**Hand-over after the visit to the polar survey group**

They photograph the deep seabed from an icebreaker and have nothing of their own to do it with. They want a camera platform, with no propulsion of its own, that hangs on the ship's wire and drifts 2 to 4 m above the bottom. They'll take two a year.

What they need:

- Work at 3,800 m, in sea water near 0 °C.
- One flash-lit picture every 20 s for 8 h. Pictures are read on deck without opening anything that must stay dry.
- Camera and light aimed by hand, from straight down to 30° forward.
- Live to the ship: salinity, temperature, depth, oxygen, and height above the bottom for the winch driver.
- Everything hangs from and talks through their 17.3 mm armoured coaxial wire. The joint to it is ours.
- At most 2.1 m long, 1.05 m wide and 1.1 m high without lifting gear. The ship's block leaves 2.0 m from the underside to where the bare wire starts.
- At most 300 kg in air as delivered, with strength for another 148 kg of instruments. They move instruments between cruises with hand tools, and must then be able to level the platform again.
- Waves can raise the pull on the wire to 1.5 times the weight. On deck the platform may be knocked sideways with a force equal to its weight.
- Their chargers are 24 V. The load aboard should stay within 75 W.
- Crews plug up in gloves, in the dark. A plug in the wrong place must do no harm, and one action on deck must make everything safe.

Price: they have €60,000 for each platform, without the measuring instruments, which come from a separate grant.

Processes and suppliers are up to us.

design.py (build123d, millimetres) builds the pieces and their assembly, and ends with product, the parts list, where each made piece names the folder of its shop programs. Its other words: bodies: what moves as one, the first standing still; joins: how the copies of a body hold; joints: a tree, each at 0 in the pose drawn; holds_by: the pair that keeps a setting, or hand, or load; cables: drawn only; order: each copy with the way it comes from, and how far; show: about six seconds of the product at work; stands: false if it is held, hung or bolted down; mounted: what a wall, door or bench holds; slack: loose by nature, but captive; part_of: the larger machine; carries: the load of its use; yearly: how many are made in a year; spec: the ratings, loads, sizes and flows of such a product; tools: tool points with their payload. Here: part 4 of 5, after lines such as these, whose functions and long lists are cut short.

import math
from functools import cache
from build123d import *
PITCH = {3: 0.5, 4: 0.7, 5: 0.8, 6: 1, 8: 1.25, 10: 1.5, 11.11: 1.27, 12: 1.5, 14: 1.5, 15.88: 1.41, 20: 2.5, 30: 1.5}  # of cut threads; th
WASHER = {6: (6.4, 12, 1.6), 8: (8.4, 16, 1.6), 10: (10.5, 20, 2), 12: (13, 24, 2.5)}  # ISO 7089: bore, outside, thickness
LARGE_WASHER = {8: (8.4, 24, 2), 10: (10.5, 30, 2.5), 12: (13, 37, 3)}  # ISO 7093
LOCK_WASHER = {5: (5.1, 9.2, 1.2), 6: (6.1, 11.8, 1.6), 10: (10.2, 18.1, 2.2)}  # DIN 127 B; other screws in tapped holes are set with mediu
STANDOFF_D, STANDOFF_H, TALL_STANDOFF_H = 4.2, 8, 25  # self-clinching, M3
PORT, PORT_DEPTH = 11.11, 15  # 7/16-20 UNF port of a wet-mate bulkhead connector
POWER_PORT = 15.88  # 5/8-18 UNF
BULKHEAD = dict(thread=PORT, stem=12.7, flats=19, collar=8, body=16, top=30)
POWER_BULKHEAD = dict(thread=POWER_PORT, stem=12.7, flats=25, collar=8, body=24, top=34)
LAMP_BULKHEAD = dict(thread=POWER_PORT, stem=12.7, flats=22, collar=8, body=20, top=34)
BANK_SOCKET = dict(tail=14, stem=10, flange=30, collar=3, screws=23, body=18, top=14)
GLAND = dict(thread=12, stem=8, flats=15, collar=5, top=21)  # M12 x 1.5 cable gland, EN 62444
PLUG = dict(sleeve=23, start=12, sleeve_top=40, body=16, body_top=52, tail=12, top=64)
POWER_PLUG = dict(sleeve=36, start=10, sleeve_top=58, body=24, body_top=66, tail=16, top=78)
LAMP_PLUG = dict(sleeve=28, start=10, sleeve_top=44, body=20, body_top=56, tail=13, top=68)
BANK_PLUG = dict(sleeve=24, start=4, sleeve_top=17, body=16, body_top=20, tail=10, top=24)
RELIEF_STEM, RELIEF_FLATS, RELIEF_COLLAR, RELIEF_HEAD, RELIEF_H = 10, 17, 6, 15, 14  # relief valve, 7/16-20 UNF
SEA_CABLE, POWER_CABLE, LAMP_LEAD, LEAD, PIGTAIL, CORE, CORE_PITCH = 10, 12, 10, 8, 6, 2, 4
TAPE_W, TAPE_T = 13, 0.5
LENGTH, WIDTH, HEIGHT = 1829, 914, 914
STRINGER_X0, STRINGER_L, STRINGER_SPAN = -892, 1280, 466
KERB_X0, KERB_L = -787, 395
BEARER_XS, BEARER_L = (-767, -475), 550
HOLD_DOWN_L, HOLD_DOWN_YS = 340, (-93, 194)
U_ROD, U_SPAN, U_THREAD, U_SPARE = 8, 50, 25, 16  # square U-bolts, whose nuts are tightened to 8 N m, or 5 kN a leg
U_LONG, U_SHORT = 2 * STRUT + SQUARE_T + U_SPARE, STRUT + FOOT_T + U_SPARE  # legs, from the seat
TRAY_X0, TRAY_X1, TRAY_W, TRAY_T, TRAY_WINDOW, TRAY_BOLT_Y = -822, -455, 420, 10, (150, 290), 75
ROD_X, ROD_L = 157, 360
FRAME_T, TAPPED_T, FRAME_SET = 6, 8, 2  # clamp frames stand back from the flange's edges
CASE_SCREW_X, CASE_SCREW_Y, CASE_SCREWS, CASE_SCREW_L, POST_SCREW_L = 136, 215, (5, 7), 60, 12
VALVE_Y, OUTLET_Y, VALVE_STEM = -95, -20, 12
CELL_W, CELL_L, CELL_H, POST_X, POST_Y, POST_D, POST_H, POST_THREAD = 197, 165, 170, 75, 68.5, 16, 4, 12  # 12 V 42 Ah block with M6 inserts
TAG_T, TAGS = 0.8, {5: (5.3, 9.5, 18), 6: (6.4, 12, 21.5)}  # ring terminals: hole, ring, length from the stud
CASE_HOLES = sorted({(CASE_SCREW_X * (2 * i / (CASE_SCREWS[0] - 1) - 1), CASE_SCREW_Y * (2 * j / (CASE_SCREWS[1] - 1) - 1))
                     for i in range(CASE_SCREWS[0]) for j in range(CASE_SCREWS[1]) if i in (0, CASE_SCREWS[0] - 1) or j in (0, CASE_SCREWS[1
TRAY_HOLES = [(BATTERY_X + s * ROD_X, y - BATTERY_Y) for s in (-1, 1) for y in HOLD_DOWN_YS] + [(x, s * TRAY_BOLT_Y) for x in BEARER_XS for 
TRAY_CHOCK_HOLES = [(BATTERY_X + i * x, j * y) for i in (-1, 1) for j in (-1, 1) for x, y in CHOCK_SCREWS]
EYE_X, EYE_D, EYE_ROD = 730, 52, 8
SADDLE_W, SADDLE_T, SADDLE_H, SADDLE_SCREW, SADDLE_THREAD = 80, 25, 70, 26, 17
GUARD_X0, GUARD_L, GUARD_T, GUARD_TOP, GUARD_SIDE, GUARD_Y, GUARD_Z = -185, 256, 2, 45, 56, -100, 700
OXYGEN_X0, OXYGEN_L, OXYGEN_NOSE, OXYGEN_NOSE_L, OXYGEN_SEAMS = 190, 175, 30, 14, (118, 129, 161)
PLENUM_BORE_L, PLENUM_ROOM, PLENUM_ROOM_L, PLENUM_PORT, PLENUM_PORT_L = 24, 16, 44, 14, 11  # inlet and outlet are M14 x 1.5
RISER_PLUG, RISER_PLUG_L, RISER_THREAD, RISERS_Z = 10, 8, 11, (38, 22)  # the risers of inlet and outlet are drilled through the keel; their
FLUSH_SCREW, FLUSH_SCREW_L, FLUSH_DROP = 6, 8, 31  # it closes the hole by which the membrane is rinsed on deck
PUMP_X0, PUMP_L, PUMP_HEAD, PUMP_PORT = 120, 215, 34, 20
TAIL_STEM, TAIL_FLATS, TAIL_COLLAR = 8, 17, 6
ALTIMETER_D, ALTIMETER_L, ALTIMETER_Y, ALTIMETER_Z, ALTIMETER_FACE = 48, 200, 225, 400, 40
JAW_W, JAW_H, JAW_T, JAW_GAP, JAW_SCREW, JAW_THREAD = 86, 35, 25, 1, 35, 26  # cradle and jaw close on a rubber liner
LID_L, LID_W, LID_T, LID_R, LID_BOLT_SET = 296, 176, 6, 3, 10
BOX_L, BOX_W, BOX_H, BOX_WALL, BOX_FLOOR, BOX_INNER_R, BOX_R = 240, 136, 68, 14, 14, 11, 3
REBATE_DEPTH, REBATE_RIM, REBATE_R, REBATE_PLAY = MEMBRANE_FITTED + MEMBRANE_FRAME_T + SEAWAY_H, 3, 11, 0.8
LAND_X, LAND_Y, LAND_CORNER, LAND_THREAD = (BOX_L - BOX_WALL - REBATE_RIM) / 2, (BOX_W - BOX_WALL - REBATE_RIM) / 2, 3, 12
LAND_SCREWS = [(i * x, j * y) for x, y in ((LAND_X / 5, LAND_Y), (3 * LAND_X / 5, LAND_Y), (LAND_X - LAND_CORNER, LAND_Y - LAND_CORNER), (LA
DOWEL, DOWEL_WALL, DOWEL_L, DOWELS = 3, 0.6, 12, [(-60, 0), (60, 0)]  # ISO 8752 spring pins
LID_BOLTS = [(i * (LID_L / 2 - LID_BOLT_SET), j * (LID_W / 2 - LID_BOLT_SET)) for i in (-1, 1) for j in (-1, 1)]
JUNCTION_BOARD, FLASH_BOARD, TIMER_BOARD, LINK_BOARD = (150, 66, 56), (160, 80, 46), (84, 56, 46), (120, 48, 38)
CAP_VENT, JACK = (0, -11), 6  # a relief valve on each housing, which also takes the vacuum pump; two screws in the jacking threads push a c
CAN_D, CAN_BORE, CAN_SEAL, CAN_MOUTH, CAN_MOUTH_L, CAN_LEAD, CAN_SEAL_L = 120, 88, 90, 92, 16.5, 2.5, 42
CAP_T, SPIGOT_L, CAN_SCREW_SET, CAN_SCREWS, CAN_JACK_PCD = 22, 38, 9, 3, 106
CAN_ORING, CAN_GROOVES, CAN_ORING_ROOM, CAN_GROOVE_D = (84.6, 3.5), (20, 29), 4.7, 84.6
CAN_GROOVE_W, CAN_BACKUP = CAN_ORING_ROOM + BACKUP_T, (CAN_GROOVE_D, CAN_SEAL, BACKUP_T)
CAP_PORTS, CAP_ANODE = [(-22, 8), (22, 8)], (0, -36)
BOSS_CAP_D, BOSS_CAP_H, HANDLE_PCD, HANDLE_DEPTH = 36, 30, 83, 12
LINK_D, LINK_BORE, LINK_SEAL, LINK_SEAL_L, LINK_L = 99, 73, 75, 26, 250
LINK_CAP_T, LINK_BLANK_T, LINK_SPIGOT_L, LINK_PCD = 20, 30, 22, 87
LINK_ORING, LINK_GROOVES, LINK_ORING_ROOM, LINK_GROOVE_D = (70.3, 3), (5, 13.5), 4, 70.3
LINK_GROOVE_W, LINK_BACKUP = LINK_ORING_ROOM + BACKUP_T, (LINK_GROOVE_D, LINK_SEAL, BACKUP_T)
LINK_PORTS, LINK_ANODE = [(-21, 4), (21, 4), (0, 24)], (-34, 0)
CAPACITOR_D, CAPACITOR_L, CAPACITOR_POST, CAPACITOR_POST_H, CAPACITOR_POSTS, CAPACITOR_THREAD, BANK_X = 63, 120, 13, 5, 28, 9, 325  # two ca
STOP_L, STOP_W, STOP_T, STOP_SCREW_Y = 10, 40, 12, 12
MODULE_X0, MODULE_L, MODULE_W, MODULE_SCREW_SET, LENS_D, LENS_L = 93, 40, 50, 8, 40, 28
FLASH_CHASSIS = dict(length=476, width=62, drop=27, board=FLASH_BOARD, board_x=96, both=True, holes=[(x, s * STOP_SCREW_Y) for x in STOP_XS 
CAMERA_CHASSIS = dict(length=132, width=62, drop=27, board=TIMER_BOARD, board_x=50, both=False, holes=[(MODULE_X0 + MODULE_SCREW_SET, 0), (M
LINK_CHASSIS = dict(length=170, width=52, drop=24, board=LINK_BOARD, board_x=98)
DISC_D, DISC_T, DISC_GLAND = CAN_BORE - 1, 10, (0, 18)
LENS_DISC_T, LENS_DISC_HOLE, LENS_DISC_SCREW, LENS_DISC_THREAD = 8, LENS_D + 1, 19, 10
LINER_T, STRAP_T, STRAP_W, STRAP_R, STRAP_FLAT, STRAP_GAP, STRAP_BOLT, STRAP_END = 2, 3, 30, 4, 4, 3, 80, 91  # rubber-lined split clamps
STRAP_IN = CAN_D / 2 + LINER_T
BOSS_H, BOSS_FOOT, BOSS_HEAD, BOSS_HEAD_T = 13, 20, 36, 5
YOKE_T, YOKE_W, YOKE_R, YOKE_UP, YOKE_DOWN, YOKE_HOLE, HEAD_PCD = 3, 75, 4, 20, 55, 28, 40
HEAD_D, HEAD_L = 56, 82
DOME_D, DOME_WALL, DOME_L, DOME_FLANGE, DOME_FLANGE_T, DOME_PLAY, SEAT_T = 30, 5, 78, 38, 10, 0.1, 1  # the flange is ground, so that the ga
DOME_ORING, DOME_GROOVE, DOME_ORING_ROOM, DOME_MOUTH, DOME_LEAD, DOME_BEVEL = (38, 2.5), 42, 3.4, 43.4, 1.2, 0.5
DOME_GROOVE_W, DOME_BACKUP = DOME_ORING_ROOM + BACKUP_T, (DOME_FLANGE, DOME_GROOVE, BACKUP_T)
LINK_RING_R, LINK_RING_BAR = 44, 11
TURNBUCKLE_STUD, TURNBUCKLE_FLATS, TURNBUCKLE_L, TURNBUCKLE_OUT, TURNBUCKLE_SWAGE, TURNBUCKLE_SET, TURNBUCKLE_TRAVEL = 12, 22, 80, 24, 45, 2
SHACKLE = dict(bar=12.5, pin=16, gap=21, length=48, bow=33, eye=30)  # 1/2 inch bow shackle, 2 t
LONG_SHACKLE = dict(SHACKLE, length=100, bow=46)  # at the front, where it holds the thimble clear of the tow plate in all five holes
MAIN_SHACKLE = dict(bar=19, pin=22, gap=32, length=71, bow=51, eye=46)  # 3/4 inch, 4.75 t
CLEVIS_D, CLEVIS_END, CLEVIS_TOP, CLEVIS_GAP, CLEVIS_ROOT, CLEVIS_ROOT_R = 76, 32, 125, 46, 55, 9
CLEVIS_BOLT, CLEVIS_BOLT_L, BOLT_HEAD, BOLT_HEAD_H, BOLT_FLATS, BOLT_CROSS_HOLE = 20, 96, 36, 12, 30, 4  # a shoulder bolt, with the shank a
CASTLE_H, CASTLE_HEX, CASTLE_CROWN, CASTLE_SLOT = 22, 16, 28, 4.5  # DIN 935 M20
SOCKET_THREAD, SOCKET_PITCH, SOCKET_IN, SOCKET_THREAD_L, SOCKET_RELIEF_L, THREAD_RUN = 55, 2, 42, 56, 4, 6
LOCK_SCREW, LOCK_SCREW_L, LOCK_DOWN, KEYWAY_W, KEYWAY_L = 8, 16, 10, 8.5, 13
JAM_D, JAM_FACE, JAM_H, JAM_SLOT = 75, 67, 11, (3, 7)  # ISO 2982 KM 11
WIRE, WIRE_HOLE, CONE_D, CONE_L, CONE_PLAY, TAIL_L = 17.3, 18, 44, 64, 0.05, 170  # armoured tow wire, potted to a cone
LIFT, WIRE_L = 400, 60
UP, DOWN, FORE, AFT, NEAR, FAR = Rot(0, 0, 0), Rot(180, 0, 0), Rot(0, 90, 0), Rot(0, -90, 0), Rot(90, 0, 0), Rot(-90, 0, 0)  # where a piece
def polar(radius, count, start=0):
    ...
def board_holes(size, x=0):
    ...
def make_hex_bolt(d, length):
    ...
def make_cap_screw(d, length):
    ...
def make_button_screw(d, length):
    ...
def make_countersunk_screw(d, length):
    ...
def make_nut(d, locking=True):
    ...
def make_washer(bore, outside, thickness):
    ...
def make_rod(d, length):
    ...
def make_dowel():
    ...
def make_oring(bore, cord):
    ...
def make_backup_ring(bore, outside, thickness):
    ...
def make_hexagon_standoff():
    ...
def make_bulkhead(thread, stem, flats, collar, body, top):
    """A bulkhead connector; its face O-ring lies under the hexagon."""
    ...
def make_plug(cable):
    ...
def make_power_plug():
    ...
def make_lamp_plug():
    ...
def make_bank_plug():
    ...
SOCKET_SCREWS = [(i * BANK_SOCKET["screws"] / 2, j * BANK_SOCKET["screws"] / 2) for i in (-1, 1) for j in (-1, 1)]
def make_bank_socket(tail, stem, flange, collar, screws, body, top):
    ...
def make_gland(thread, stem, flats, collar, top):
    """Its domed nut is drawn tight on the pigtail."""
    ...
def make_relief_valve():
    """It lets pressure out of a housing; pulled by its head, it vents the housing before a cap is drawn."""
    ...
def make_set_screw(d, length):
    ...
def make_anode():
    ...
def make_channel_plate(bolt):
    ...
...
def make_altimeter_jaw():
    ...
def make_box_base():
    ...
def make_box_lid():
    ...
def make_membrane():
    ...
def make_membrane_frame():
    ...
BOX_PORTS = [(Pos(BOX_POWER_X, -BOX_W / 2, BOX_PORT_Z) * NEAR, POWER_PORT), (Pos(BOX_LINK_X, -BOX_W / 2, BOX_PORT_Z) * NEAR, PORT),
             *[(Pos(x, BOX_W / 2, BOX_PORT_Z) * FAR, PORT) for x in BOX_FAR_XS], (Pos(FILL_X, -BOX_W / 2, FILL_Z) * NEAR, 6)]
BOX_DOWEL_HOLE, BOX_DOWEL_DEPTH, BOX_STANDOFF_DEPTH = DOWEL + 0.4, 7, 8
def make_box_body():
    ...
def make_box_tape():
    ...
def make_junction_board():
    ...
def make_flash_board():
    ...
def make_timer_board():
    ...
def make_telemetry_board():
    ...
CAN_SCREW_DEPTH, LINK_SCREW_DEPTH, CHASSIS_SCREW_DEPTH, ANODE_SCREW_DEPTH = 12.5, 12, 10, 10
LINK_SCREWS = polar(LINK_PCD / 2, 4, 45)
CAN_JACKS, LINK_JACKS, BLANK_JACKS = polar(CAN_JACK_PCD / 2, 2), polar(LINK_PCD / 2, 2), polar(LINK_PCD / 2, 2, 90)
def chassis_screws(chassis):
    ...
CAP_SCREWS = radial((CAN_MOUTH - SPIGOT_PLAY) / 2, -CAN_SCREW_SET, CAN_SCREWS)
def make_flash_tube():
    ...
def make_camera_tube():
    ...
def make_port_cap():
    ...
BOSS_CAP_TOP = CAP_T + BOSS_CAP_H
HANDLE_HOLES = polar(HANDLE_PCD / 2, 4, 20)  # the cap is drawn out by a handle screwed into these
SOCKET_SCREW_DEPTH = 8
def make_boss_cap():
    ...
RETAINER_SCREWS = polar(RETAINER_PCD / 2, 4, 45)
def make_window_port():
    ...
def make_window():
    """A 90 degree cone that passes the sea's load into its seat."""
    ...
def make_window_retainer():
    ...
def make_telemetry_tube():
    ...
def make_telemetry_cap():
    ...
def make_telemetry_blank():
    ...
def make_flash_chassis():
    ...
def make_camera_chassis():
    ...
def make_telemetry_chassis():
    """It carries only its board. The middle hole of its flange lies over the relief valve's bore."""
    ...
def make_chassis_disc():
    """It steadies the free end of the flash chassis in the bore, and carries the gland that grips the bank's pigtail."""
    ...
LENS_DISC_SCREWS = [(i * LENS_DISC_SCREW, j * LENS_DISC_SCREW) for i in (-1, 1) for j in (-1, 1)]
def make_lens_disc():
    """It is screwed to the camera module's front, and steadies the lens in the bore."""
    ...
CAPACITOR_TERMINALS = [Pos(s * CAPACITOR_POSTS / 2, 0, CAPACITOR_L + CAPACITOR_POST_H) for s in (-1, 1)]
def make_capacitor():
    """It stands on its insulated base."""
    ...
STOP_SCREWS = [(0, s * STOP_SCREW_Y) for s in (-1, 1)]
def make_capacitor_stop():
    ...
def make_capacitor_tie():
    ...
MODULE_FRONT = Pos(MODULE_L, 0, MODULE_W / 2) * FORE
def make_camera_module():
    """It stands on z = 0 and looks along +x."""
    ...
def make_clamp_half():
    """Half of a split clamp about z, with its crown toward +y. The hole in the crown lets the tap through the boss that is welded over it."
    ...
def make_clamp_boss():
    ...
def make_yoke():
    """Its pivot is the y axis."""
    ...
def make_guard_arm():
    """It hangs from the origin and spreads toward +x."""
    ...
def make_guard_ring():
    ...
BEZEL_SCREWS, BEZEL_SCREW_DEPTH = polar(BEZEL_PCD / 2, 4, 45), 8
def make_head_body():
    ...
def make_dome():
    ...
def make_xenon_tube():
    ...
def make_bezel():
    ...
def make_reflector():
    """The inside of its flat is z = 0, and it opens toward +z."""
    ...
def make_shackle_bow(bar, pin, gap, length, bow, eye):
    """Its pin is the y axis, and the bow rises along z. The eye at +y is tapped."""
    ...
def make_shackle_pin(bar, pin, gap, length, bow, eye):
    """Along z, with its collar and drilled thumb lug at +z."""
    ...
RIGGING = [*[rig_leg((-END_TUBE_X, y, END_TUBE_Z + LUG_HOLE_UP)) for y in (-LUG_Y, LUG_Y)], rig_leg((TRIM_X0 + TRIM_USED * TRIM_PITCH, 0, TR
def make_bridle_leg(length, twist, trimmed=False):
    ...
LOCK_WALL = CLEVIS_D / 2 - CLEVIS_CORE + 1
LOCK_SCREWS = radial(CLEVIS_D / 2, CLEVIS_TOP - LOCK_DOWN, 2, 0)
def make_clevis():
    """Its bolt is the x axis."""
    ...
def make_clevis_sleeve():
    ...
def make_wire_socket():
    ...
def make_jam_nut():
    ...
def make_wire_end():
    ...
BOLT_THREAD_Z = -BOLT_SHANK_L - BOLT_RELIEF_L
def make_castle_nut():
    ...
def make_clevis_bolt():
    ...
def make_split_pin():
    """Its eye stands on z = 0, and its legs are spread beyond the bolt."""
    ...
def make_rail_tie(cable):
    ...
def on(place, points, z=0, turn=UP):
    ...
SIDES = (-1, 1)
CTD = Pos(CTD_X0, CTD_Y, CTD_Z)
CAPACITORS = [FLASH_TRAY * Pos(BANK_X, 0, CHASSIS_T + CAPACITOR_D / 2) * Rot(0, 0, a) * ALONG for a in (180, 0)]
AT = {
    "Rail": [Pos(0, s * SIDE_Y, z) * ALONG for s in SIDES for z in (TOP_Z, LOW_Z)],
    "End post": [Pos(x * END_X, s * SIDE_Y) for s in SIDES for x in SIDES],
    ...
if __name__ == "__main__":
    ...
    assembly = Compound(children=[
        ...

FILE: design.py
        *[at * make_end_post() for at in AT["End post"]],  # End post
        *[at * make_elbow() for at in AT["Elbow"]],  # Elbow
        *[at * make_upright() for at in AT["Upright"]],  # Upright
        *[at * make_cross_tube() for at in AT["Cross tube"]],  # Cross tube
        *[at * make_end_tube() for at in AT["End tube"]],  # End tube
        *[at * make_tow_plate() for at in AT["Tow plate"]],  # Tow plate
        *[at * make_lug() for at in AT["Lug"]],  # Lug
        *[at * make_cross_channel() for at in AT["Cross channel"]],  # Cross channel
        *[at * make_channel_block() for at in AT["Channel block"]],  # Channel block
        *[at * make_washer(*WASHER[12]) for at in AT["Pipe washer"]],  # Pipe washer
        *[at * make_washer(*LARGE_WASHER[12]) for at in AT["Large pipe washer"]],  # Large pipe washer
        *[at * make_washer(*WASHER[12]) for at in AT["Web washer"]],  # Web washer
        *[at * make_hex_bolt(12, 90) for at in AT["Pipe bolt"]],  # Pipe bolt
        *[at * make_nut(12) for at in AT["Pipe nut"]],  # Pipe nut
        *[at * make_long_channel() for at in AT["Long channel"]],  # Long channel
        *[at * make_long_u_bolt() for at in AT["Long U-bolt"]],  # Long U-bolt
        *[at * make_short_u_bolt() for at in AT["Short U-bolt"]],  # Short U-bolt
        *[at * make_channel_plate(U_ROD) for at in AT["U-bolt plate"]],  # U-bolt plate
        *[at * make_washer(*LARGE_WASHER[8]) for at in AT["U-bolt washer"]],  # U-bolt washer
        *[at * make_nut(8) for at in AT["U-bolt nut"]],  # U-bolt nut
        *[at * make_kerb_channel() for at in AT["Kerb channel"]],  # Kerb channel
        *[at * make_bearer_channel() for at in AT["Bearer channel"]],  # Bearer channel
        *[at * make_channel_plate(10) for at in AT["Channel plate"]],  # Channel plate
        *[at * make_washer(*WASHER[10]) for at in AT["Bearer washer"]],  # Bearer washer
        *[at * make_hex_bolt(10, 150) for at in AT["Bearer bolt"]],  # Bearer bolt
        *[at * make_nut(10) for at in AT["Bearer nut"]],  # Bearer nut
        *[at * make_battery_tray() for at in AT["Battery tray"]],  # Battery tray
        *[at * make_washer(*LOCK_WASHER[10]) for at in AT["Lock washer"]],  # Lock washer
        *[at * make_hex_bolt(10, 60) for at in AT["Tray bolt"]],  # Tray bolt
        *[at * make_battery_chock() for at in AT["Battery chock"]],  # Battery chock
        *[at * make_washer(*WASHER[6]) for at in AT["Chock washer"]],  # Chock washer
        *[at * make_cap_screw(6, 35) for at in AT["Chock screw"]],  # Chock screw
        *[at * make_rod(10, ROD_L) for at in AT["Hold-down rod"]],  # Hold-down rod
        *[at * make_nut(10, False) for at in AT["Rod nut"]],  # Rod nut
        *[at * make_hold_down_channel() for at in AT["Hold-down channel"]],  # Hold-down channel
        *[at * make_hold_down_pad() for at in AT["Hold-down pad"]],  # Hold-down pad
        *[at * make_washer(*LARGE_WASHER[10]) for at in AT["Hold-down washer"]],  # Hold-down washer
        *[at * make_nut(10) for at in AT["Hold-down nut"]],  # Hold-down nut
        *[at * make_battery_tub() for at in AT["Battery tub"]],  # Battery tub
        *[at * make_battery_hood() for at in AT["Battery hood"]],  # Battery hood
        *[at * make_tapped_frame() for at in AT["Tapped frame"]],  # Tapped frame
        *[at * make_clamp_frame() for at in AT["Clamp frame"]],  # Clamp frame
        *[at * make_button_screw(6, CASE_SCREW_L) for at in AT["Case screw"]],  # Case screw
        *[at * make_cell() for at in AT["Cell"]],  # Cell
        *[at * make_battery_fuse() for at in AT["Battery fuse"]],  # Battery fuse
        *[at * make_ring_terminal(*TAGS[6]) for at in AT["Ring terminal"]],  # Ring terminal
        *[at * make_washer(*LOCK_WASHER[6]) for at in AT["Post washer"]],  # Post washer
        *[at * make_hex_bolt(6, POST_SCREW_L) for at in AT["Post screw"]],  # Post screw
        *[at * make_side_wedge() for at in AT["Side wedge"]],  # Side wedge
        *[at * make_end_wedge() for at in AT["End wedge"]],  # End wedge
        *[at * make_separator() for at in AT["Separator"]],  # Separator
        *[at * make_diaphragm() for at in AT["Diaphragm"]],  # Diaphragm
        *[at * make_vent_valve() for at in AT["Vent valve"]],  # Vent valve
        *[at * make_panel_nut(VALVE_STEM, 19) for at in AT["Valve nut"]],  # Valve nut
        *[at * make_battery_outlet() for at in AT["Battery outlet"]],  # Battery outlet
        *[at * make_panel_nut(POWER_PORT, 24) for at in AT["Outlet nut"]],  # Outlet nut
        *[at * make_cage_rail() for at in AT["Cage rail"]],  # Cage rail
        *[at * make_cage_post() for at in AT["Cage post"]],  # Cage post
        *[at * make_cage_tie() for at in AT["Cage tie"]],  # Cage tie
        *[at * make_cage_nose() for at in AT["Cage nose"]],  # Cage nose
        *[at * make_oring(EYE_D - 2 * EYE_ROD, EYE_ROD) for at in AT["Cage eye"]],  # Cage eye
        *[at * make_cage_flat() for at in AT["Cage flat"]],  # Cage flat
        *[at * make_cage_bed() for at in AT["Cage bed"]],  # Cage bed
        *[at * make_cage_foot() for at in AT["Cage foot"]],  # Cage foot
        *[at * make_saddle() for at in AT["Saddle"]],  # Saddle
        *[at * make_countersunk_screw(5, 20) for at in AT["Saddle screw"]],  # Saddle screw
        *[at * make_ctd() for at in AT["CTD"]],  # CTD
        *[at * make_saddle_clamp() for at in AT["Saddle clamp"]],  # Saddle clamp
        *[at * make_cell_guard() for at in AT["Cell guard"]],  # Cell guard
        *[at * make_bar_anode() for at in AT["Bar anode"]],  # Bar anode
        *[at * make_cap_screw(5, 16) for at in AT["Guard screw"]],  # Guard screw
        *[at * make_sensor_spacer() for at in AT["Sensor spacer"]],  # Sensor spacer
        *[at * make_oxygen_sensor() for at in AT["Oxygen sensor"]],  # Oxygen sensor
        *[at * make_plenum() for at in AT["Plenum"]],  # Plenum
        *[at * make_hose_tail() for at in AT["Hose tail"]],  # Hose tail
        *[at * make_set_screw(RISER_PLUG, RISER_PLUG_L) for at in AT["Riser plug"]],  # Riser plug
        *[at * make_button_screw(FLUSH_SCREW, FLUSH_SCREW_L) for at in AT["Flush screw"]],  # Flush screw
        *[at * make_pump() for at in AT["Pump"]],  # Pump
        *[at * make_sensor_clamp() for at in AT["Sensor clamp"]],  # Sensor clamp
        *[at * make_link_spacer() for at in AT["Telemetry spacer"]],  # Telemetry spacer
        *[at * make_link_clamp() for at in AT["Telemetry clamp"]],  # Telemetry clamp
        *[at * make_washer(LINK_D, LINK_D + 2 * TAPE_T, TAPE_W) for at in AT["Clamp tape"]],  # Clamp tape
        *[at * make_altimeter() for at in AT["Altimeter"]],  # Altimeter
        *[at * make_washer(ALTIMETER_D, ALTIMETER_D + 2 * LINER_T, JAW_T) for at in AT["Altimeter liner"]],  # Altimeter liner
        *[at * make_altimeter_cradle() for at in AT["Altimeter cradle"]],  # Altimeter cradle
        *[at * make_washer(*WASHER[10]) for at in AT["Cradle washer"]],  # Cradle washer
        *[at * make_hex_bolt(10, 110) for at in AT["Cradle bolt"]],  # Cradle bolt
        *[at * make_nut(10) for at in AT["Cradle nut"]],  # Cradle nut
        *[at * make_altimeter_jaw() for at in AT["Altimeter jaw"]],  # Altimeter jaw
        *[at * make_cap_screw(6, 60) for at in AT["Jaw screw"]],  # Jaw screw
        *[at * make_box_base() for at in AT["Box base"]],  # Box base
        *[at * make_countersunk_screw(6, 20) for at in AT["Base screw"]],  # Base screw
        *[at * make_nut(6) for at in AT["Base nut"]],  # Base nut
        *[at * make_dowel() for at in AT["Dowel"]],  # Dowel
        *[at * make_box_body() for at in AT["Box body"]],  # Box body
        *[at * make_box_tape() for at in AT["Box tape"]],  # Box tape
        *[at * make_hexagon_standoff() for at in AT["Box standoff"]],  # Box standoff
        *[at * make_junction_board() for at in AT["Junction board"]],  # Junction board
        *[at * make_membrane() for at in AT["Membrane"]],  # Membrane
        *[at * make_membrane_frame() for at in AT["Membrane frame"]],  # Membrane frame
        *[at * make_countersunk_screw(3, 16) for at in AT["Membrane screw"]],  # Membrane screw
        *[at * make_box_lid() for at in AT["Box lid"]],  # Box lid
        *[at * make_cap_screw(6, 80) for at in AT["Lid bolt"]],  # Lid bolt
        *[at * make_washer(*WASHER[6]) for at in AT["Fill seal"]],  # Fill seal
        *[at * make_button_screw(6, 16) for at in AT["Fill screw"]],  # Fill screw
        *[at * make_bulkhead(**POWER_BULKHEAD) for at in AT["Power bulkhead"]],  # Power bulkhead
        *[at * make_power_plug() for at in AT["Power plug"]],  # Power plug
        *[at * make_bulkhead(**BULKHEAD) for at in AT["Bulkhead"]],  # Bulkhead
        *[at * make_bulkhead(**BULKHEAD) for at in AT["Switch bulkhead"]],  # Switch bulkhead
        *[at * make_plug(LEAD) for at in AT["Plug"]],  # Plug
        *[at * make_bulkhead(**BULKHEAD) for at in AT["Camera bulkhead"]],  # Camera bulkhead
        *[at * make_plug(LEAD) for at in AT["Camera plug"]],  # Camera plug
        *[at * make_bulkhead(**BULKHEAD) for at in AT["Signal bulkhead"]],  # Signal bulkhead
        *[at * make_plug(LEAD) for at in AT["Signal plug"]],  # Signal plug
        *[at * make_bulkhead(**LAMP_BULKHEAD) for at in AT["Lamp bulkhead"]],  # Lamp bulkhead
        *[at * make_lamp_plug() for at in AT["Lamp plug"]],  # Lamp plug
        *[at * make_bulkhead(**BULKHEAD) for at in AT["Sea bulkhead"]],  # Sea bulkhead
        *[at * make_plug(SEA_CABLE) for at in AT["Sea plug"]],  # Sea plug
        *[at * make_plug(0) for at in AT["Shorting plug"]],  # Shorting plug
        *[at * make_flash_tube() for at in AT["Flash tube"]],  # Flash tube
        *[at * make_camera_tube() for at in AT["Camera tube"]],  # Camera tube
        *[at * make_port_cap() for at in AT["Port cap"]],  # Port cap
        *[at * make_boss_cap() for at in AT["Boss cap"]],  # Boss cap
        *[at * make_window_port() for at in AT["Window port"]],  # Window port
        *[at * make_oring(*CAN_ORING) for at in AT["Cap O-ring"]],  # Cap O-ring
        *[at * make_backup_ring(*CAN_BACKUP) for at in AT["Cap back-up ring"]],  # Cap back-up ring
        *[at * make_countersunk_screw(5, 25) for at in AT["Cap screw"]],  # Cap screw
        *[at * make_window() for at in AT["Window"]],  # Window
        *[at * make_window_retainer() for at in AT["Window retainer"]],  # Window retainer
        *[at * make_cap_screw(4, 16) for at in AT["Retainer screw"]],  # Retainer screw
        *[at * make_telemetry_tube() for at in AT["Telemetry tube"]],  # Telemetry tube
        *[at * make_telemetry_cap() for at in AT["Telemetry cap"]],  # Telemetry cap
        *[at * make_telemetry_blank() for at in AT["Telemetry blank"]],  # Telemetry blank
        *[at * make_oring(*LINK_ORING) for at in AT["Telemetry O-ring"]],  # Telemetry O-ring
        *[at * make_backup_ring(*LINK_BACKUP) for at in AT["Telemetry back-up ring"]],  # Telemetry back-up ring
        *[at * make_cap_screw(4, 30) for at in AT["Telemetry screw"]],  # Telemetry screw
        *[at * make_cap_screw(4, 40) for at in AT["Blank screw"]],  # Blank screw
        *[at * make_anode() for at in AT["Anode"]],  # Anode
        *[at * make_cap_screw(5, 20) for at in AT["Anode screw"]],  # Anode screw
        *[at * make_relief_valve() for at in AT["Relief valve"]],  # Relief valve
        *[at * make_flash_chassis() for at in AT["Flash chassis"]],  # Flash chassis
        *[at * make_camera_chassis() for at in AT["Camera chassis"]],  # Camera chassis
        *[at * make_telemetry_chassis() for at in AT["Telemetry chassis"]],  # Telemetry chassis
        *[at * make_cap_screw(4, 10) for at in AT["Chassis screw"]],  # Chassis screw
        *[at * make_chassis_disc() for at in AT["Chassis disc"]],  # Chassis disc
        *[at * make_gland(**GLAND) for at in AT["Pigtail gland"]],  # Pigtail gland
        *[at * make_bank_socket(**BANK_SOCKET) for at in AT["Bank socket"]],  # Bank socket
        *[at * make_cap_screw(3, 8) for at in AT["Socket screw"]],  # Socket screw
        *[at * make_bank_plug() for at in AT["Bank plug"]],  # Bank plug
        *[at * make_washer(3, STANDOFF_D, TALL_STANDOFF_H) for at in AT["Tall standoff"]],  # Tall standoff
        *[at * make_washer(3, STANDOFF_D, STANDOFF_H) for at in AT["Standoff"]],  # Standoff
        *[at * make_flash_board() for at in AT["Flash board"]],  # Flash board
        *[at * make_timer_board() for at in AT["Timer board"]],  # Timer board
        *[at * make_telemetry_board() for at in AT["Telemetry board"]],  # Telemetry board
        *[at * make_cap_screw(3, 6) for at in AT["Board screw"]],  # Board screw
        *[at * make_capacitor() for at in AT["Capacitor"]],  # Capacitor
        *[at * make_ring_terminal(*TAGS[5]) for at in AT["Bank terminal"]],  # Bank terminal
        *[at * make_washer(*LOCK_WASHER[5]) for at in AT["Bank washer"]],  # Bank washer
        *[at * make_cap_screw(5, 10) for at in AT["Bank screw"]],  # Bank screw
        *[at * make_capacitor_stop() for at in AT["Capacitor stop"]],  # Capacitor stop
        *[at * make_cap_screw(4, 12) for at in AT["Stop screw"]],  # Stop screw
        *[at * make_capacitor_tie() for at in AT["Capacitor tie"]],  # Capacitor tie
        *[at * make_camera_module() for at in AT["Camera module"]],  # Camera module
        *[at * make_lens_disc() for at in AT["Lens disc"]],  # Lens disc
        *[at * make_countersunk_screw(3, 16) for at in AT["Lens disc screw"]],  # Lens disc screw
        *[at * make_cap_screw(4, 8) for at in AT["Module screw"]],  # Module screw
        *[at * make_washer(CAN_D, 2 * STRAP_IN, STRAP_W) for at in AT["Clamp liner"]],  # Clamp liner
        *[at * make_clamp_half() for at in AT["Clamp half"]],  # Clamp half
        *[at * make_clamp_boss() for at in AT["Clamp boss"]],  # Clamp boss
        *[at * make_hex_bolt(8, 25) for at in AT["Ear bolt"]],  # Ear bolt
        *[at * make_nut(8) for at in AT["Ear nut"]],  # Ear nut
        *[at * make_hex_bolt(10, 60) for at in AT["Hanger bolt"]],  # Hanger bolt
        *[at * make_lamp_bracket() for at in AT["Lamp bracket"]],  # Lamp bracket
        *[at * make_camera_bracket() for at in AT["Camera bracket"]],  # Camera bracket
        *[at * make_washer(*WASHER[10]) for at in AT["Bracket washer"]],  # Bracket washer
        *[at * make_hex_bolt(10, 70) for at in AT["Bracket bolt"]],  # Bracket bolt
        *[at * make_nut(10) for at in AT["Bracket nut"]],  # Bracket nut
        *[at * make_washer(*WASHER[10]) for at in AT["Friction washer"]],  # Friction washer
        *[at * make_washer(*WASHER[10]) for at in AT["Pivot washer"]],  # Pivot washer
        *[at * make_hex_bolt(10, 30) for at in AT["Lamp bolt"]],  # Lamp bolt
        *[at * make_nut(10) for at in AT["Lamp nut"]],  # Lamp nut
        *[at * make_hex_bolt(10, 20) for at in AT["Camera bolt"]],  # Camera bolt
        *[at * make_yoke() for at in AT["Yoke"]],  # Yoke
        *[at * make_guard_arm() for at in AT["Guard arm"]],  # Guard arm
        *[at * make_guard_ring() for at in AT["Guard ring"]],  # Guard ring
        *[at * make_head_body() for at in AT["Head body"]],  # Head body
        *[at * make_cap_screw(4, 12) for at in AT["Head screw"]],  # Head screw
        *[at * make_xenon_tube() for at in AT["Xenon tube"]],  # Xenon tube
        *[at * make_washer(DOME_D - 2 * DOME_WALL, DOME_FLANGE, SEAT_T) for at in AT["Dome seat"]],  # Dome seat
        *[at * make_oring(*DOME_ORING) for at in AT["Dome O-ring"]],  # Dome O-ring
        *[at * make_washer(*DOME_BACKUP) for at in AT["Dome back-up ring"]],  # Dome back-up ring
        *[at * make_dome() for at in AT["Dome"]],  # Dome
        *[at * make_bezel() for at in AT["Bezel"]],  # Bezel
        *[at * make_reflector() for at in AT["Reflector"]],  # Reflector
        *[at * make_cap_screw(3, 12) for at in AT["Bezel screw"]],  # Bezel screw
        *[at * make_shackle_bow(**SHACKLE) for at in AT["Shackle bow"]],  # Shackle bow
        *[at * make_shackle_bow(**LONG_SHACKLE) for at in AT["Front shackle bow"]],  # Front shackle bow
        *[at * make_shackle_pin(**SHACKLE) for at in AT["Shackle pin"]],  # Shackle pin
        *[at * make_bridle_leg(*RIGGING[0][2:], True) for at in AT["Near leg"]],  # Near leg
        *[at * make_bridle_leg(*RIGGING[1][2:], True) for at in AT["Far leg"]],  # Far leg
        *[at * make_bridle_leg(*RIGGING[2][2:]) for at in AT["Front leg"]],  # Front leg
        *[at * make_oring(2 * LINK_RING_R - LINK_RING_BAR, LINK_RING_BAR) for at in AT["Master ring"]],  # Master ring
        *[at * make_shackle_bow(**MAIN_SHACKLE) for at in AT["Main shackle bow"]],  # Main shackle bow
        *[at * make_shackle_pin(**MAIN_SHACKLE) for at in AT["Main shackle pin"]],  # Main shackle pin
        *[at * make_clevis() for at in AT["Clevis"]],  # Clevis
        *[at * make_clevis_bolt() for at in AT["Clevis bolt"]],  # Clevis bolt
        *[at * make_clevis_sleeve() for at in AT["Clevis sleeve"]],  # Clevis sleeve
        *[at * make_castle_nut() for at in AT["Clevis nut"]],  # Clevis nut
        *[at * make_split_pin() for at in AT["Split pin"]],  # Split pin
        *[at * make_wire_socket() for at in AT["Wire socket"]],  # Wire socket
        *[at * make_jam_nut() for at in AT["Jam nut"]],  # Jam nut
        *[at * make_set_screw(LOCK_SCREW, LOCK_SCREW_L) for at in AT["Lock screw"]],  # Lock screw
        *[at * make_wire_end() for at in AT["Wire end"]],  # Wire end
        *[at * make_rod(WIRE, WIRE_L) for at in AT["Ship's wire"]],  # Ship's wire
        *[at * make_rail_tie(SEA_CABLE) for at in AT["Rail tie"]],  # Rail tie
    ])


# ================================================================ the product
def every(name, *numbers):
    return [f"{name}-{k}" for k in numbers or range(1, len(AT[name]) + 1)]


def span(name, first, last):
    return every(name, *range(first, last + 1))


def vector(v):
    return [round(c, 3) for c in Vector(v)]


def point(place, x=0, y=0, z=0):
    return vector((place * Pos(x, y, z)).position)


def way(place, x=0, y=0, z=1):
    return vector((place * Pos(x, y, z)).position - place.position)


def made(folder, material, finish, threads=None, **more):
    return {"folder": folder, "material": material, "finish": finish, **({"threads": threads} if threads else {}), **more}


def bought(name, material, finish, grams, threads=None, **more):
    return {"bought": name, "material": material, "finish": finish, "grams": grams, **({"threads": threads} if threads else {}), **more}


def a4(name):
    return {"bought": name, "material": STAINLESS, "finish": "stainless steel"}


def thread(d, place, depth, male=False, pitch=None):
    """A thread that runs from that place down its axis."""
    return {"male": male, "d": d, "pitch": pitch or PITCH[d], "from": point(place), "to": point(place, z=-depth)}


def tapped(d, places, depth):
    return [thread(d, place, depth) for place in places]


def channel(length):
    return bought(f"slotted strut channel 41 x 41 x 2.5, cut to {length}", STEEL, ZINC, round(2.6 * length))


def connector_threads(sizes):
    return [thread(sizes["thread"], UP, sizes["stem"], True), thread(sizes["body"], Pos(0, 0, sizes["top"]), min(16, sizes["top"] - sizes["collar"]), True, 1.5)]


def bulkhead(contacts):
    return bought(f"wet-mate bulkhead connector, {contacts}, 10 A 600 V, 7/16-20, with face seal", STAINLESS, BRIGHT, 45, connector_threads(BULKHEAD))


def moulded_plug(contacts):
    return bought(f"wet-mate plug, {contacts}, 10 A 600 V, with locking sleeve", "rubber CR", "black rubber", 30, sleeve_thread(PLUG, BULKHEAD))


def sleeve_thread(sizes, mate):
    return [thread(mate["body"], Pos(0, 0, mate["top"]), mate["top"] - sizes["start"], pitch=1.5)]


def shackle_thread(sizes, male):
    start = -sizes["gap"] / 2
    return [thread(sizes["pin"], (UP if male else NEAR) * Pos(0, 0, start), sizes["bar"] + 1, male, 2)]


STEEL, STAINLESS, ALLOY, SHEET_ALLOY, ACETAL, NITRILE = "mild steel S235", "stainless steel 316", "aluminium 6061-T6", "aluminium 5052-H32", "acetal (POM)", "rubber NBR"
ZINC, BRIGHT, ORANGE, WHITE = "galvanised steel", "stainless steel", "#e8560f plastic", "white plastic"
HARD_GREY, HARD_BLACK, OLIVE = "#55554e anodised aluminium", "#232422 anodised aluminium", "#5f6230 anodised aluminium"
U_THREADS = lambda leg: [thread(U_ROD, Pos(s * U_SPAN / 2, 0, leg), U_THREAD, True) for s in SIDES]
CAP_THREADS = tapped(5, CAP_SCREWS, CAN_SCREW_DEPTH)
JACK_THREADS = lambda jacks, flange: tapped(JACK, on(UP, jacks, flange), flange)
SLING = f"three-leg bridle of 6.4 mm wire rope on an 11 mm grade 80 master ring, 0.8 t, with an M{TURNBUCKLE_STUD} turnbuckle in each rear leg, {TURNBUCKLE_TRAVEL} travel between stops, with lock nuts"
BATTERY_UNIT = "oil-compensated subsea battery 24 V 42 Ah, full ocean depth, 457 x 300 x 290, with fuse, relief valve and wet-mate outlet"
BATTERY_PARTS = {  # material, finish, grams, threads
    "Battery tub": ("HDPE", ORANGE, 3200),
    "Battery hood": ("HDPE", ORANGE, 1870),
    "Tapped frame": (STAINLESS, "black paint", 2040, tapped(6, on(UP, CASE_HOLES, TAPPED_T), TAPPED_T)),
    "Clamp frame": ("phenolic laminate", "black plastic", 260),
    "Case screw": (STAINLESS, BRIGHT, 14, [thread(6, UP, CASE_SCREW_L, True)]),
    "Cell": ("ABS", "dark grey plastic", 14200, tapped(6, CELL_POSTS, POST_THREAD)),
    "Battery fuse": ("copper", "tin", 4),
    "Ring terminal": ("copper", "tin", 1.1),
    "Post washer": (STAINLESS, BRIGHT, 0.8),
    "Post screw": (STAINLESS, BRIGHT, 5, [thread(6, UP, POST_SCREW_L, True)]),
    "Side wedge": (NITRILE, "black rubber", 80),
    "End wedge": (NITRILE, "black rubber", 135),
    "Separator": (ACETAL, WHITE, 580),
    "Diaphragm": (NITRILE, "#6b5220 rubber", 720),
    "Vent valve": (STAINLESS, BRIGHT, 60, [thread(VALVE_STEM, UP, 18, True, 1)]),
    "Valve nut": (STAINLESS, BRIGHT, 9, [thread(VALVE_STEM, Pos(0, 0, 6), 6, pitch=1)]),
    "Battery outlet": ("rubber CR", "black rubber", 110, [thread(POWER_PORT, UP, 14, True)]),
    "Outlet nut": (STAINLESS, BRIGHT, 14, [thread(POWER_PORT, Pos(0, 0, 6), 6)]),
}

PIECES = {
    "Rail": made("rail", STEEL, ZINC),
    "End post": made("end_post", STEEL, ZINC),
    "Elbow": bought("butt-weld elbow ASME B16.9, 2 inch schedule 40, 90 degrees, long radius", STEEL, ZINC, 660),
    "Upright": made("upright", STEEL, ZINC),
    "Cross tube": made("cross_tube", STEEL, ZINC),
    "End tube": made("end_tube", STEEL, ZINC),
    "Tow plate": made("tow_plate", STEEL, ZINC),
    "Lug": made("lug", STEEL, ZINC),
    "Cross channel": channel(WIDTH),
    "Long channel": channel(STRINGER_L),
    "Kerb channel": channel(KERB_L),
    "Bearer channel": channel(BEARER_L),
    "Hold-down channel": channel(HOLD_DOWN_L),
    "Channel block": made("channel_block", STEEL, ZINC),
    "Long U-bolt": made("long_u_bolt", STAINLESS, BRIGHT, U_THREADS(U_LONG)),
    "Short U-bolt": made("short_u_bolt", STAINLESS, BRIGHT, U_THREADS(U_SHORT)),
    "Battery tray": made("battery_tray", STAINLESS, BRIGHT, tapped(10, on(UP, TRAY_HOLES, TRAY_T), TRAY_T) + tapped(6, on(UP, TRAY_CHOCK_HOLES, TRAY_T), TRAY_T)),
    "Battery chock": made("battery_chock", ACETAL, "black plastic"),
    "Hold-down pad": made("hold_down_pad", NITRILE, "black rubber"),
    **{name: bought(BATTERY_UNIT, *part) for name, part in BATTERY_PARTS.items()},
    "Cage rail": made("cage_rail", STAINLESS, BRIGHT),
    "Cage post": made("cage_post", STAINLESS, BRIGHT),
    "Cage tie": made("cage_tie", STAINLESS, BRIGHT),
    "Cage nose": made("cage_nose", STAINLESS, BRIGHT),
    "Cage eye": bought("round ring 8 x 36, weldable", STAINLESS, BRIGHT, 55),
    "Cage flat": made("cage_flat", STAINLESS, BRIGHT),
    "Cage bed": made("cage_bed", STAINLESS, BRIGHT),
    "Cage foot": made("cage_foot", STAINLESS, BRIGHT),
    "Saddle": made("saddle", ACETAL, WHITE, tapped(5, SADDLE_SCREWS, SADDLE_THREAD)),
    "CTD": bought("CTD profiler, 7000 m, 9 to 28 V 1 W", "titanium grade 2", "titanium", 11500,
                  tapped(PORT, [Pos(0, y, z) * AFT for y, z in CTD_PORTS], PORT_DEPTH) + tapped(5, on(CTD.inverse(), GUARD_SCREWS, GUARD_Z - GUARD_T), 12)),
    "Saddle clamp": bought("worm-drive hose clamp 12.7 x 130-150", STAINLESS, BRIGHT, 55, flexible=True),
    "Sensor clamp": bought("worm-drive hose clamp 12.7 x 140-160", STAINLESS, BRIGHT, 58, flexible=True),
    "Telemetry clamp": bought("worm-drive hose clamp 12.7 x 160-180", STAINLESS, BRIGHT, 62, flexible=True),
    "Cell guard": made("cell_guard", STAINLESS, BRIGHT),
    "Bar anode": bought("zinc bar anode 60 x 20 x 6", "zinc", "zinc", 50),
    "Sensor spacer": made("sensor_spacer", ACETAL, WHITE),
    "Telemetry spacer": made("telemetry_spacer", ACETAL, WHITE),
    "Oxygen sensor": bought("dissolved oxygen sensor, 7000 m, 12 V 0.06 W", "titanium grade 2", "polished steel", 700,
                            [thread(OXYGEN_NOSE, UP, OXYGEN_NOSE_L, True), thread(PORT, Pos(0, 0, OXYGEN_L), PORT_DEPTH)]),
    "Plenum": made("plenum", ACETAL, WHITE, [thread(OXYGEN_NOSE, UP, PLENUM_THREAD_L), *tapped(PLENUM_PORT, PLENUM_PORTS, PLENUM_PORT_L), *tapped(RISER_PLUG, RISERS, RISER_THREAD),
                                             thread(FLUSH_SCREW, FLUSH_PORT, FLUSH_SCREW_L)]),
    "Hose tail": bought("hose tail M14 x 1.5, for 9 mm hose", "PA6", WHITE, 3, [thread(PLENUM_PORT, UP, TAIL_STEM, True)]),
    "Pump": bought("submersible sensor pump, 7000 m, 12 V 3 W", "titanium grade 2", "titanium", 700, [thread(PORT, Pos(0, 0, PUMP_L), PORT_DEPTH)]),
    "Clamp tape": bought("self-amalgamating insulating tape, 13 wide", "rubber EPDM", "black rubber", 2),
    "Altimeter": bought("sonar altimeter 500 kHz, 0.3 to 50 m, 6000 m, 12 V 1 W, analogue output", "titanium grade 2", "black plastic", 1150, [thread(PORT, Pos(0, 0, ALTIMETER_L), PORT_DEPTH)]),
    "Altimeter cradle": made("altimeter_cradle", ACETAL, "black plastic", tapped(6, JAW_SCREWS, JAW_THREAD)),
    "Altimeter jaw": made("altimeter_jaw", ACETAL, "black plastic"),
    "Altimeter liner": bought("self-adhesive rubber strip 25 x 2", "rubber EPDM", "black rubber", 9),
    "Box base": made("box_base", STAINLESS, BRIGHT, tapped(6, on(UP, LID_BOLTS, LID_T), LID_T)),

    "Box body": made("box_body", ACETAL, WHITE, [*[thread(d, place, BOX_WALL) for place, d in BOX_PORTS], *tapped(3, on(UP, board_holes(JUNCTION_BOARD), BOX_FLOOR), BOX_STANDOFF_DEPTH),
                                                   *tapped(3, on(UP, LAND_SCREWS, BOX_H - REBATE_DEPTH), LAND_THREAD)]),
    "Box tape": bought("self-adhesive rubber tape, 13 wide", "rubber EPDM", "#d9a070 rubber", 0.5),
    "Dowel": bought(f"slotted spring pin ISO 8752 {DOWEL} x {DOWEL_L}, heavy duty", "stainless spring steel 301", BRIGHT, 0.4),
    "Box standoff": bought("brass board pillar M3, 8 high, with a stud", "brass C360", "brass", 1.6, [thread(3, UP, 6, True), thread(3, Pos(0, 0, STANDOFF_H), 6)]),
    "Membrane": made("membrane", NITRILE, "black rubber"),
    "Membrane frame": made("membrane_frame", STAINLESS, BRIGHT),
    "Box lid": made("box_lid", ALLOY, "anodised aluminium"),
    "Junction board": made("junction_board", "FR4", "green"),
    "Flash board": made("flash_board", "FR4", "green"),
    "Timer board": made("timer_board", "FR4", "green"),
    "Telemetry board": made("telemetry_board", "FR4", "green"),
    "Power bulkhead": bought("wet-mate bulkhead connector, 4 pins, 15 A, 5/8-18, with face seal", STAINLESS, BRIGHT, 110, connector_threads(POWER_BULKHEAD)),
    "Power plug": bought("wet-mate plug, 4 pins, 15 A, with locking sleeve", ACETAL, "grey plastic", 80, sleeve_thread(POWER_PLUG, POWER_BULKHEAD)),
    "Bulkhead": bulkhead("4 pins"),
    "Switch bulkhead": bulkhead("5 pins"),
    "Plug": moulded_plug("4 pins"),
    "Camera bulkhead": bulkhead("8 pins"),
    "Camera plug": moulded_plug("8 pins"),
    "Signal bulkhead": bulkhead("6 pins"),
    "Signal plug": moulded_plug("6 pins"),
    "Sea bulkhead": bulkhead("2 pins"),
    "Sea plug": moulded_plug("2 pins"),
    "Lamp bulkhead": bought("wet-mate bulkhead connector, 6 shrouded contacts, 20 A 600 V, 5/8-18, with face seal", STAINLESS, "black rubber", 85, connector_threads(LAMP_BULKHEAD)),
    "Lamp plug": bought("wet-mate plug, 6 contacts, 20 A 600 V, with locking sleeve", "rubber CR", "black rubber", 45, sleeve_thread(LAMP_PLUG, LAMP_BULKHEAD)),
    "Bank socket": bought("keyed flange socket, 6 pins, 20 A 600 V", "PA6", "black plastic", 14, [thread(BANK_SOCKET["body"], Pos(0, 0, BANK_SOCKET["top"]), BANK_SOCKET["top"] - BANK_SOCKET["collar"], True, 1.5)]),
    "Bank plug": bought("keyed plug, 6 shrouded contacts, 20 A 600 V, with locking sleeve", "PA6", "black plastic", 10, sleeve_thread(BANK_PLUG, BANK_SOCKET)),
    "Pigtail gland": bought("cable gland M12 x 1.5, for 3 to 6.5 mm cable", "PA6", "grey plastic", 3, [thread(GLAND["thread"], UP, GLAND["stem"], True)]),
    "Relief valve": bought("pressure relief valve with vacuum port, opens at 0.7 bar, 6000 m, 7/16-20, with face seal", STAINLESS, BRIGHT, 29, [thread(PORT, UP, RELIEF_STEM, True)]),
    "Shorting plug": bought("wet-mate shorting plug, 5 contacts, 10 A, with locking sleeve", "rubber CR", "black rubber", 30, sleeve_thread(PLUG, BULKHEAD)),
    "Flash tube": made("flash_tube", ALLOY, HARD_GREY),
    "Camera tube": made("camera_tube", ALLOY, HARD_BLACK),
    "Port cap": made("port_cap", ALLOY, HARD_GREY, CAP_THREADS + tapped(PORT, on(UP, [*CAP_PORTS, CAP_VENT], CAP_T), PORT_DEPTH) + tapped(5, on(UP, [CAP_ANODE], CAP_T), ANODE_SCREW_DEPTH)
                     + JACK_THREADS(CAN_JACKS, CAP_T) + tapped(4, on(UP, chassis_screws(FLASH_CHASSIS), -SPIGOT_L, DOWN), CHASSIS_SCREW_DEPTH)),
    "Boss cap": made("boss_cap", ALLOY, "anodised aluminium", CAP_THREADS + [thread(POWER_PORT, Pos(0, 0, BOSS_CAP_TOP), PORT_DEPTH)] + tapped(10, on(UP, HANDLE_HOLES, CAP_T), HANDLE_DEPTH)
                     + tapped(3, on(UP, SOCKET_SCREWS, -SPIGOT_L, DOWN), SOCKET_SCREW_DEPTH)),
    "Window port": made("window_port", ALLOY, "anodised aluminium", CAP_THREADS + JACK_THREADS(CAN_JACKS, CAP_T) + tapped(4, on(UP, RETAINER_SCREWS, CAP_T), LINK_SCREW_DEPTH)),
    "Window": made("window", "acrylic", "clear"),
    "Window retainer": made("window_retainer", ACETAL, "black plastic"),
    "Telemetry tube": made("telemetry_tube", ALLOY, OLIVE, tapped(4, on(UP, LINK_SCREWS, LINK_L) + on(UP, LINK_SCREWS, 0, DOWN), LINK_SCREW_DEPTH)),
    "Telemetry cap": made("telemetry_cap", ALLOY, HARD_GREY, tapped(PORT, on(UP, [*LINK_PORTS, CAP_VENT], LINK_CAP_T), PORT_DEPTH) + JACK_THREADS(LINK_JACKS, LINK_CAP_T)
                          + tapped(4, on(UP, chassis_screws(LINK_CHASSIS), -LINK_SPIGOT_L, DOWN), CHASSIS_SCREW_DEPTH)),
    "Telemetry blank": made("telemetry_blank", ALLOY, HARD_GREY, [thread(5, Pos(*LINK_ANODE, LINK_BLANK_T), ANODE_SCREW_DEPTH), *JACK_THREADS(BLANK_JACKS, LINK_BLANK_T)]),
    "Anode": bought("zinc button anode 24 x 12", "zinc", "zinc", 36),
    "Flash chassis": made("flash_chassis", SHEET_ALLOY, "aluminium"),
    "Camera chassis": made("camera_chassis", SHEET_ALLOY, "aluminium"),
    "Telemetry chassis": made("telemetry_chassis", SHEET_ALLOY, "aluminium"),
    "Chassis disc": made("chassis_disc", ACETAL, WHITE, [*tapped(4, on(UP, chassis_screws(FLASH_CHASSIS), DISC_T), DISC_T), thread(GLAND["thread"], Pos(*DISC_GLAND, DISC_T), DISC_T)]),
    "Lens disc": made("lens_disc", ACETAL, "black plastic"),
    "Capacitor": bought("photoflash capacitor 5600 uF 360 V, 63 x 120, sleeved, with M5 screw terminals", "aluminium 1050-H14", "blue plastic", 530, tapped(5, CAPACITOR_TERMINALS, CAPACITOR_THREAD)),
    "Bank terminal": bought("crimp ring terminal M5, 1.5-2.5 mm2", "copper", "tin", 0.8),
    "Bank washer": bought("spring lock washer M5, DIN 127 B, 5.1 x 9.2 x 1.2", STAINLESS, BRIGHT, 0.4),
    "Capacitor stop": made("capacitor_stop", ACETAL, WHITE, tapped(4, on(UP, STOP_SCREWS, STOP_T), STOP_T)),
    "Capacitor tie": bought("nylon strap tie, 7.6 wide, for an 80 mm bundle", "PA6", WHITE, 3, flexible=True),
    "Camera module": bought("still camera module, 12 megapixels, 12 V 4 W, with 12 mm lens, memory card and USB", ALLOY, "black plastic", 260,
                            tapped(4, on(Pos(-MODULE_X0, 0), CAMERA_CHASSIS["holes"], 0, DOWN), 8) + tapped(3, on(MODULE_FRONT, LENS_DISC_SCREWS), LENS_DISC_THREAD)),
    "Clamp liner": bought("self-adhesive rubber strip 30 x 2", "rubber EPDM", "black rubber", 27),
    "Clamp half": made("clamp_half", STAINLESS, BRIGHT),
    "Clamp boss": made("clamp_boss", STAINLESS, BRIGHT, [thread(10, Pos(0, 0, BOSS_H), BOSS_H)]),
    "Lamp bracket": made("lamp_bracket", STAINLESS, BRIGHT),
    "Camera bracket": made("camera_bracket", STAINLESS, BRIGHT),
    "Yoke": made("yoke", STAINLESS, BRIGHT),
    "Guard arm": made("guard_arm", STAINLESS, BRIGHT),
    "Guard ring": made("guard_ring", STAINLESS, BRIGHT),
    "Head body": made("head_body", STAINLESS, BRIGHT, [thread(POWER_PORT, UP, PORT_DEPTH)] + tapped(4, on(UP, polar(HEAD_PCD / 2, 4)), CHASSIS_SCREW_DEPTH) + tapped(3, on(UP, BEZEL_SCREWS, -HEAD_L, DOWN), BEZEL_SCREW_DEPTH)),
    "Xenon tube": bought("quartz xenon flash tube 600 J on a ceramic base 18 x 30, with trigger coil", "glass", "clear", 25),
    "Dome seat": bought("phenolic laminate shim 20 x 38 x 1", "phenolic laminate", "brown plastic", 1),
    "Dome": bought("borosilicate pressure dome 30 x 78, with a ground flange", "glass", "clear", 75),
    "Bezel": made("bezel", ACETAL, WHITE),
    "Reflector": made("reflector", SHEET_ALLOY, "white paint"),
    "Shackle bow": bought("bow of a 1/2 inch screw-pin shackle, 2 t, with the sling's eye swaged round it", "alloy steel 42CrMo4", ZINC, 230, shackle_thread(SHACKLE, False)),
    "Front shackle bow": bought("long bow of a 1/2 inch screw-pin shackle, 100 inside, 2 t, with the sling's eye swaged round it", "alloy steel 42CrMo4", ZINC, 340, shackle_thread(LONG_SHACKLE, False)),
    "Shackle pin": bought("pin of a 1/2 inch screw-pin shackle, 2 t", "alloy steel 42CrMo4", ZINC, 100, shackle_thread(SHACKLE, True)),
    "Main shackle bow": bought("bow of a 3/4 inch screw-pin shackle, 4.75 t", "alloy steel 42CrMo4", ZINC, 760, shackle_thread(MAIN_SHACKLE, False)),
    "Main shackle pin": bought("pin of a 3/4 inch screw-pin shackle, 4.75 t", "alloy steel 42CrMo4", ZINC, 290, shackle_thread(MAIN_SHACKLE, True)),
    "Master ring": bought(SLING, "alloy steel 42CrMo4", ZINC, 210),
    "Near leg": bought(SLING, STAINLESS, BRIGHT, 670),
    "Far leg": bought(SLING, STAINLESS, BRIGHT, 670),
    "Front leg": bought(SLING, STAINLESS, BRIGHT, 310),
    "Clevis": made("clevis", STAINLESS, BRIGHT, [thread(SOCKET_THREAD, Pos(0, 0, CLEVIS_TOP), SOCKET_IN + THREAD_RUN, pitch=SOCKET_PITCH), *tapped(LOCK_SCREW, LOCK_SCREWS, LOCK_WALL)]),
    "Clevis sleeve": made("clevis_sleeve", STAINLESS, BRIGHT),
    "Clevis nut": bought("castle nut DIN 935 M20", STAINLESS, BRIGHT, 70, [thread(CLEVIS_BOLT, Pos(0, 0, CASTLE_HEX), CASTLE_HEX)]),
    "Clevis bolt": made("clevis_bolt", STAINLESS, BRIGHT, [thread(CLEVIS_BOLT, Pos(0, 0, BOLT_THREAD_Z), CLEVIS_BOLT_L + BOLT_THREAD_Z, True)]),
    "Split pin": bought("split pin ISO1234 4 x 45", STAINLESS, BRIGHT, 5, set=True),
    "Wire socket": made("wire_socket", STAINLESS, BRIGHT, [thread(SOCKET_THREAD, Pos(0, 0, SOCKET_THREAD_L), SOCKET_THREAD_L, True, SOCKET_PITCH)]),
    "Jam nut": bought("slotted lock nut ISO 2982 KM 11, M55 x 2", STAINLESS, BRIGHT, 160, [thread(SOCKET_THREAD, Pos(0, 0, JAM_H), JAM_H, pitch=SOCKET_PITCH)]),
    "Wire end": bought("end of the armoured tow cable 17.3 mm, potted to a cone", STEEL, "steel", 330),
    "Ship's wire": bought("armoured coaxial tow cable 17.3 mm", STEEL, "steel", 62),
    "Rail tie": bought("nylon strap tie, 7.6 wide, for a 100 mm bundle", "PA6", WHITE, 3, flexible=True),
    "Large pipe washer": bought("large washer ISO7093 M12, 37 x 3", STAINLESS, BRIGHT, 22),
    "Channel plate": bought("square channel plate 40 x 40 x 5 for M10", STEEL, ZINC, 59),
    "Lock washer": bought("spring lock washer M10, DIN 127 B, 10.2 x 18.1 x 2.2", STAINLESS, BRIGHT, 2.6),
    "U-bolt plate": bought("square channel plate 40 x 40 x 5 for M8", STEEL, ZINC, 60),
    "Hold-down washer": bought("large washer ISO7093 M10, 30 x 2.5", STAINLESS, BRIGHT, 12),
    "U-bolt washer": bought("large washer ISO7093 M8, 24 x 2", STAINLESS, BRIGHT, 6),
    "Cap O-ring": {"bought": "ORING {}x{}".format(*CAN_ORING), "material": NITRILE},
    "Telemetry O-ring": {"bought": "ORING {}x{}".format(*LINK_ORING), "material": NITRILE},
    "Dome O-ring": {"bought": "ORING {}x{}".format(*DOME_ORING), "material": NITRILE},
    "Cap back-up ring": bought("PTFE back-up ring {} x {} x {}, scarf-cut".format(*CAN_BACKUP), "PTFE", WHITE, 2.3, flexible=True),
    "Telemetry back-up ring": bought("PTFE back-up ring {} x {} x {}, scarf-cut".format(*LINK_BACKUP), "PTFE", WHITE, 1.6, flexible=True),
    "Dome back-up ring": bought("PTFE back-up ring {} x {} x {}, uncut".format(*DOME_BACKUP), "PTFE", WHITE, 0.8),
    "Fill seal": {"bought": "NYLON M6"},
    "Friction washer": {"bought": "NYLON M10"},
    "Standoff": {"bought": f"STANDOFF M3x{STANDOFF_H}"},
    "Tall standoff": {"bought": f"STANDOFF M3x{TALL_STANDOFF_H}"},
    **{name: a4(size) for size, names in {
        "ISO7089 M12": ["Pipe washer", "Web washer"], "ISO7089 M10": ["Bearer washer", "Bracket washer", "Pivot washer", "Cradle washer"], "ISO7089 M6": ["Chock washer"],
        "ISO7040 M12": ["Pipe nut"], "ISO7040 M10": ["Bearer nut", "Hold-down nut", "Bracket nut", "Lamp nut", "Cradle nut"], "ISO7040 M8": ["U-bolt nut", "Ear nut"], "ISO7040 M6": ["Base nut"],
        "ISO4032 M10": ["Rod nut"], f"ROD M10x{ROD_L}": ["Hold-down rod"], f"ISO4026 M{LOCK_SCREW}x{LOCK_SCREW_L}": ["Lock screw"],
        f"ISO4026 M{RISER_PLUG}x{RISER_PLUG_L}": ["Riser plug"], f"ISO7380 M{FLUSH_SCREW}x{FLUSH_SCREW_L}": ["Flush screw"],
        "ISO4017 M12x90": ["Pipe bolt"], "ISO4017 M10x150": ["Bearer bolt"], "ISO4017 M10x110": ["Cradle bolt"], "ISO4017 M10x70": ["Bracket bolt"], "ISO4017 M10x60": ["Hanger bolt", "Tray bolt"],
        "ISO4017 M10x30": ["Lamp bolt"], "ISO4017 M10x20": ["Camera bolt"], "ISO4017 M8x25": ["Ear bolt"],
        "ISO4762 M6x80": ["Lid bolt"], "ISO4762 M6x60": ["Jaw screw"], "ISO4762 M6x35": ["Chock screw"], "ISO7380 M6x16": ["Fill screw"],
        "ISO10642 M6x20": ["Base screw"], "ISO10642 M5x25": ["Cap screw"], "ISO10642 M5x20": ["Saddle screw"], "ISO10642 M3x16": ["Membrane screw", "Lens disc screw"],
        "ISO4762 M5x20": ["Anode screw"], "ISO4762 M5x16": ["Guard screw"], "ISO4762 M5x10": ["Bank screw"], "ISO4762 M4x40": ["Blank screw"], "ISO4762 M4x30": ["Telemetry screw"],
        "ISO4762 M4x16": ["Retainer screw"], "ISO4762 M4x12": ["Head screw", "Stop screw"], "ISO4762 M4x10": ["Chassis screw"], "ISO4762 M4x8": ["Module screw"],
        "ISO4762 M3x12": ["Bezel screw"], "ISO4762 M3x8": ["Socket screw"], "ISO4762 M3x6": ["Board screw"],
    }.items() for name in names},
}


def joined(kind, one, others):
    return [[one, other, kind] for other in others]


JOINS = [
    # the pipe cage: MIG butt and saddle welds, galvanised afterwards
    *[join for k in range(8) for join in joined("weld", f"Elbow-{k + 1}", [f"Rail-{k // 2 + 1}", f"End post-{k // 4 * 2 + k % 2 + 1}", f"End tube-{k % 4 + 1}"])],
    *[join for k in range(4) for join in joined("weld", f"Upright-{k + 1}", span("Rail", k // 2 * 2 + 1, k // 2 * 2 + 2))],
    *[join for tube in every("Cross tube") for join in joined("weld", tube, every("Rail", 1, 3))],
    *joined("weld", "Tow plate-1", ["Cross tube-2", "End tube-2"]), *joined("weld", "End tube-1", every("Lug")),
    # the rod cage, the clamps' bosses and the lamp's guard: TIG
    *[[f"Cage post-{4 * side + k}", f"Cage rail-{side + rail}", "weld"] for side in (0, 1) for k in range(1, 5) for rail in (1, 3)],
    *[[f"Cage tie-{2 * level + k}", f"Cage rail-{2 * level + rail}", "weld"] for level in (0, 1) for k in (1, 2) for rail in (1, 2)],
    *[[flat, rail, "weld"] for flat in every("Cage flat") for rail in every("Cage rail", 3, 4)],
    *[[bed, rail, "weld"] for bed in every("Cage bed") for rail in every("Cage rail", 1, 2)],
    *joined("weld", "Cage rail-1", every("Cage foot", 1, 3)), *joined("weld", "Cage rail-2", every("Cage foot", 2, 4)),
    ["Cage nose-1", "Cage post-4", "weld"], ["Cage nose-2", "Cage post-8", "weld"], *joined("weld", "Cage eye-1", every("Cage nose")),
    *[[f"Clamp boss-{boss}", f"Clamp half-{half}", "weld"] for boss, half in ((1, 1), (2, 3), (3, 5), (4, 6))],
    *joined("weld", "Yoke-1", every("Guard arm")), *joined("weld", "Guard ring-1", every("Guard arm")),
    # hose clamps and ties; the split clamps are drawn onto their self-adhesive liners by their screws
    *[join for k in (1, 2) for join in joined("clamp", f"Saddle clamp-{k}", ["CTD-1", f"Cage bed-{k}"])],
    *[join for k in (1, 2) for join in joined("clamp", f"Telemetry clamp-{k}", ["CTD-1", f"Clamp tape-{k}", f"Telemetry spacer-{k}"])],
    *joined("glue", "Telemetry tube-1", every("Clamp tape")), ["Box tape-1", "Box base-1", "glue"], ["Altimeter liner-1", "Altimeter-1", "glue"],
    *joined("clamp", "Altimeter liner-1", ["Altimeter cradle-1", "Altimeter jaw-1"]),
    *joined("clamp", "Sensor clamp-1", ["CTD-1", "Oxygen sensor-1", "Pump-1", "Sensor spacer-1"]),
    *[join for k in range(2 * len(CAPACITORS)) for join in joined("tie", f"Capacitor tie-{k + 1}", [f"Capacitor-{k // 2 + 1}", "Flash chassis-1"])],
    *joined("tie", "Rail-3", every("Rail tie")),
    *joined("glue", "Flash tube-1", every("Clamp liner", 1, 2)), ["Clamp liner-3", "Camera tube-1", "glue"],
    *[[pad, f"Hold-down channel-{k // 2 + 1}", "glue"] for k, pad in enumerate(every("Hold-down pad"))],
    *joined("press", "Box base-1", every("Dowel")),
    *joined("press", "Flash chassis-1", every("Tall standoff")), *joined("press", "Camera chassis-1", span("Standoff", 1, 4)), *joined("press", "Telemetry chassis-1", span("Standoff", 5, 8)),
    ["Xenon tube-1", "Head body-1", "glue"],  # a bead of silicone, which is cut to change the tube
    # the bridle
    *joined("linked", "Master ring-1", ["Near leg-1", "Far leg-1", "Front leg-1"]),
    ["Shackle bow-1", "Near leg-1", "linked"], ["Shackle bow-2", "Far leg-1", "linked"], ["Front shackle bow-1", "Front leg-1", "linked"],
]
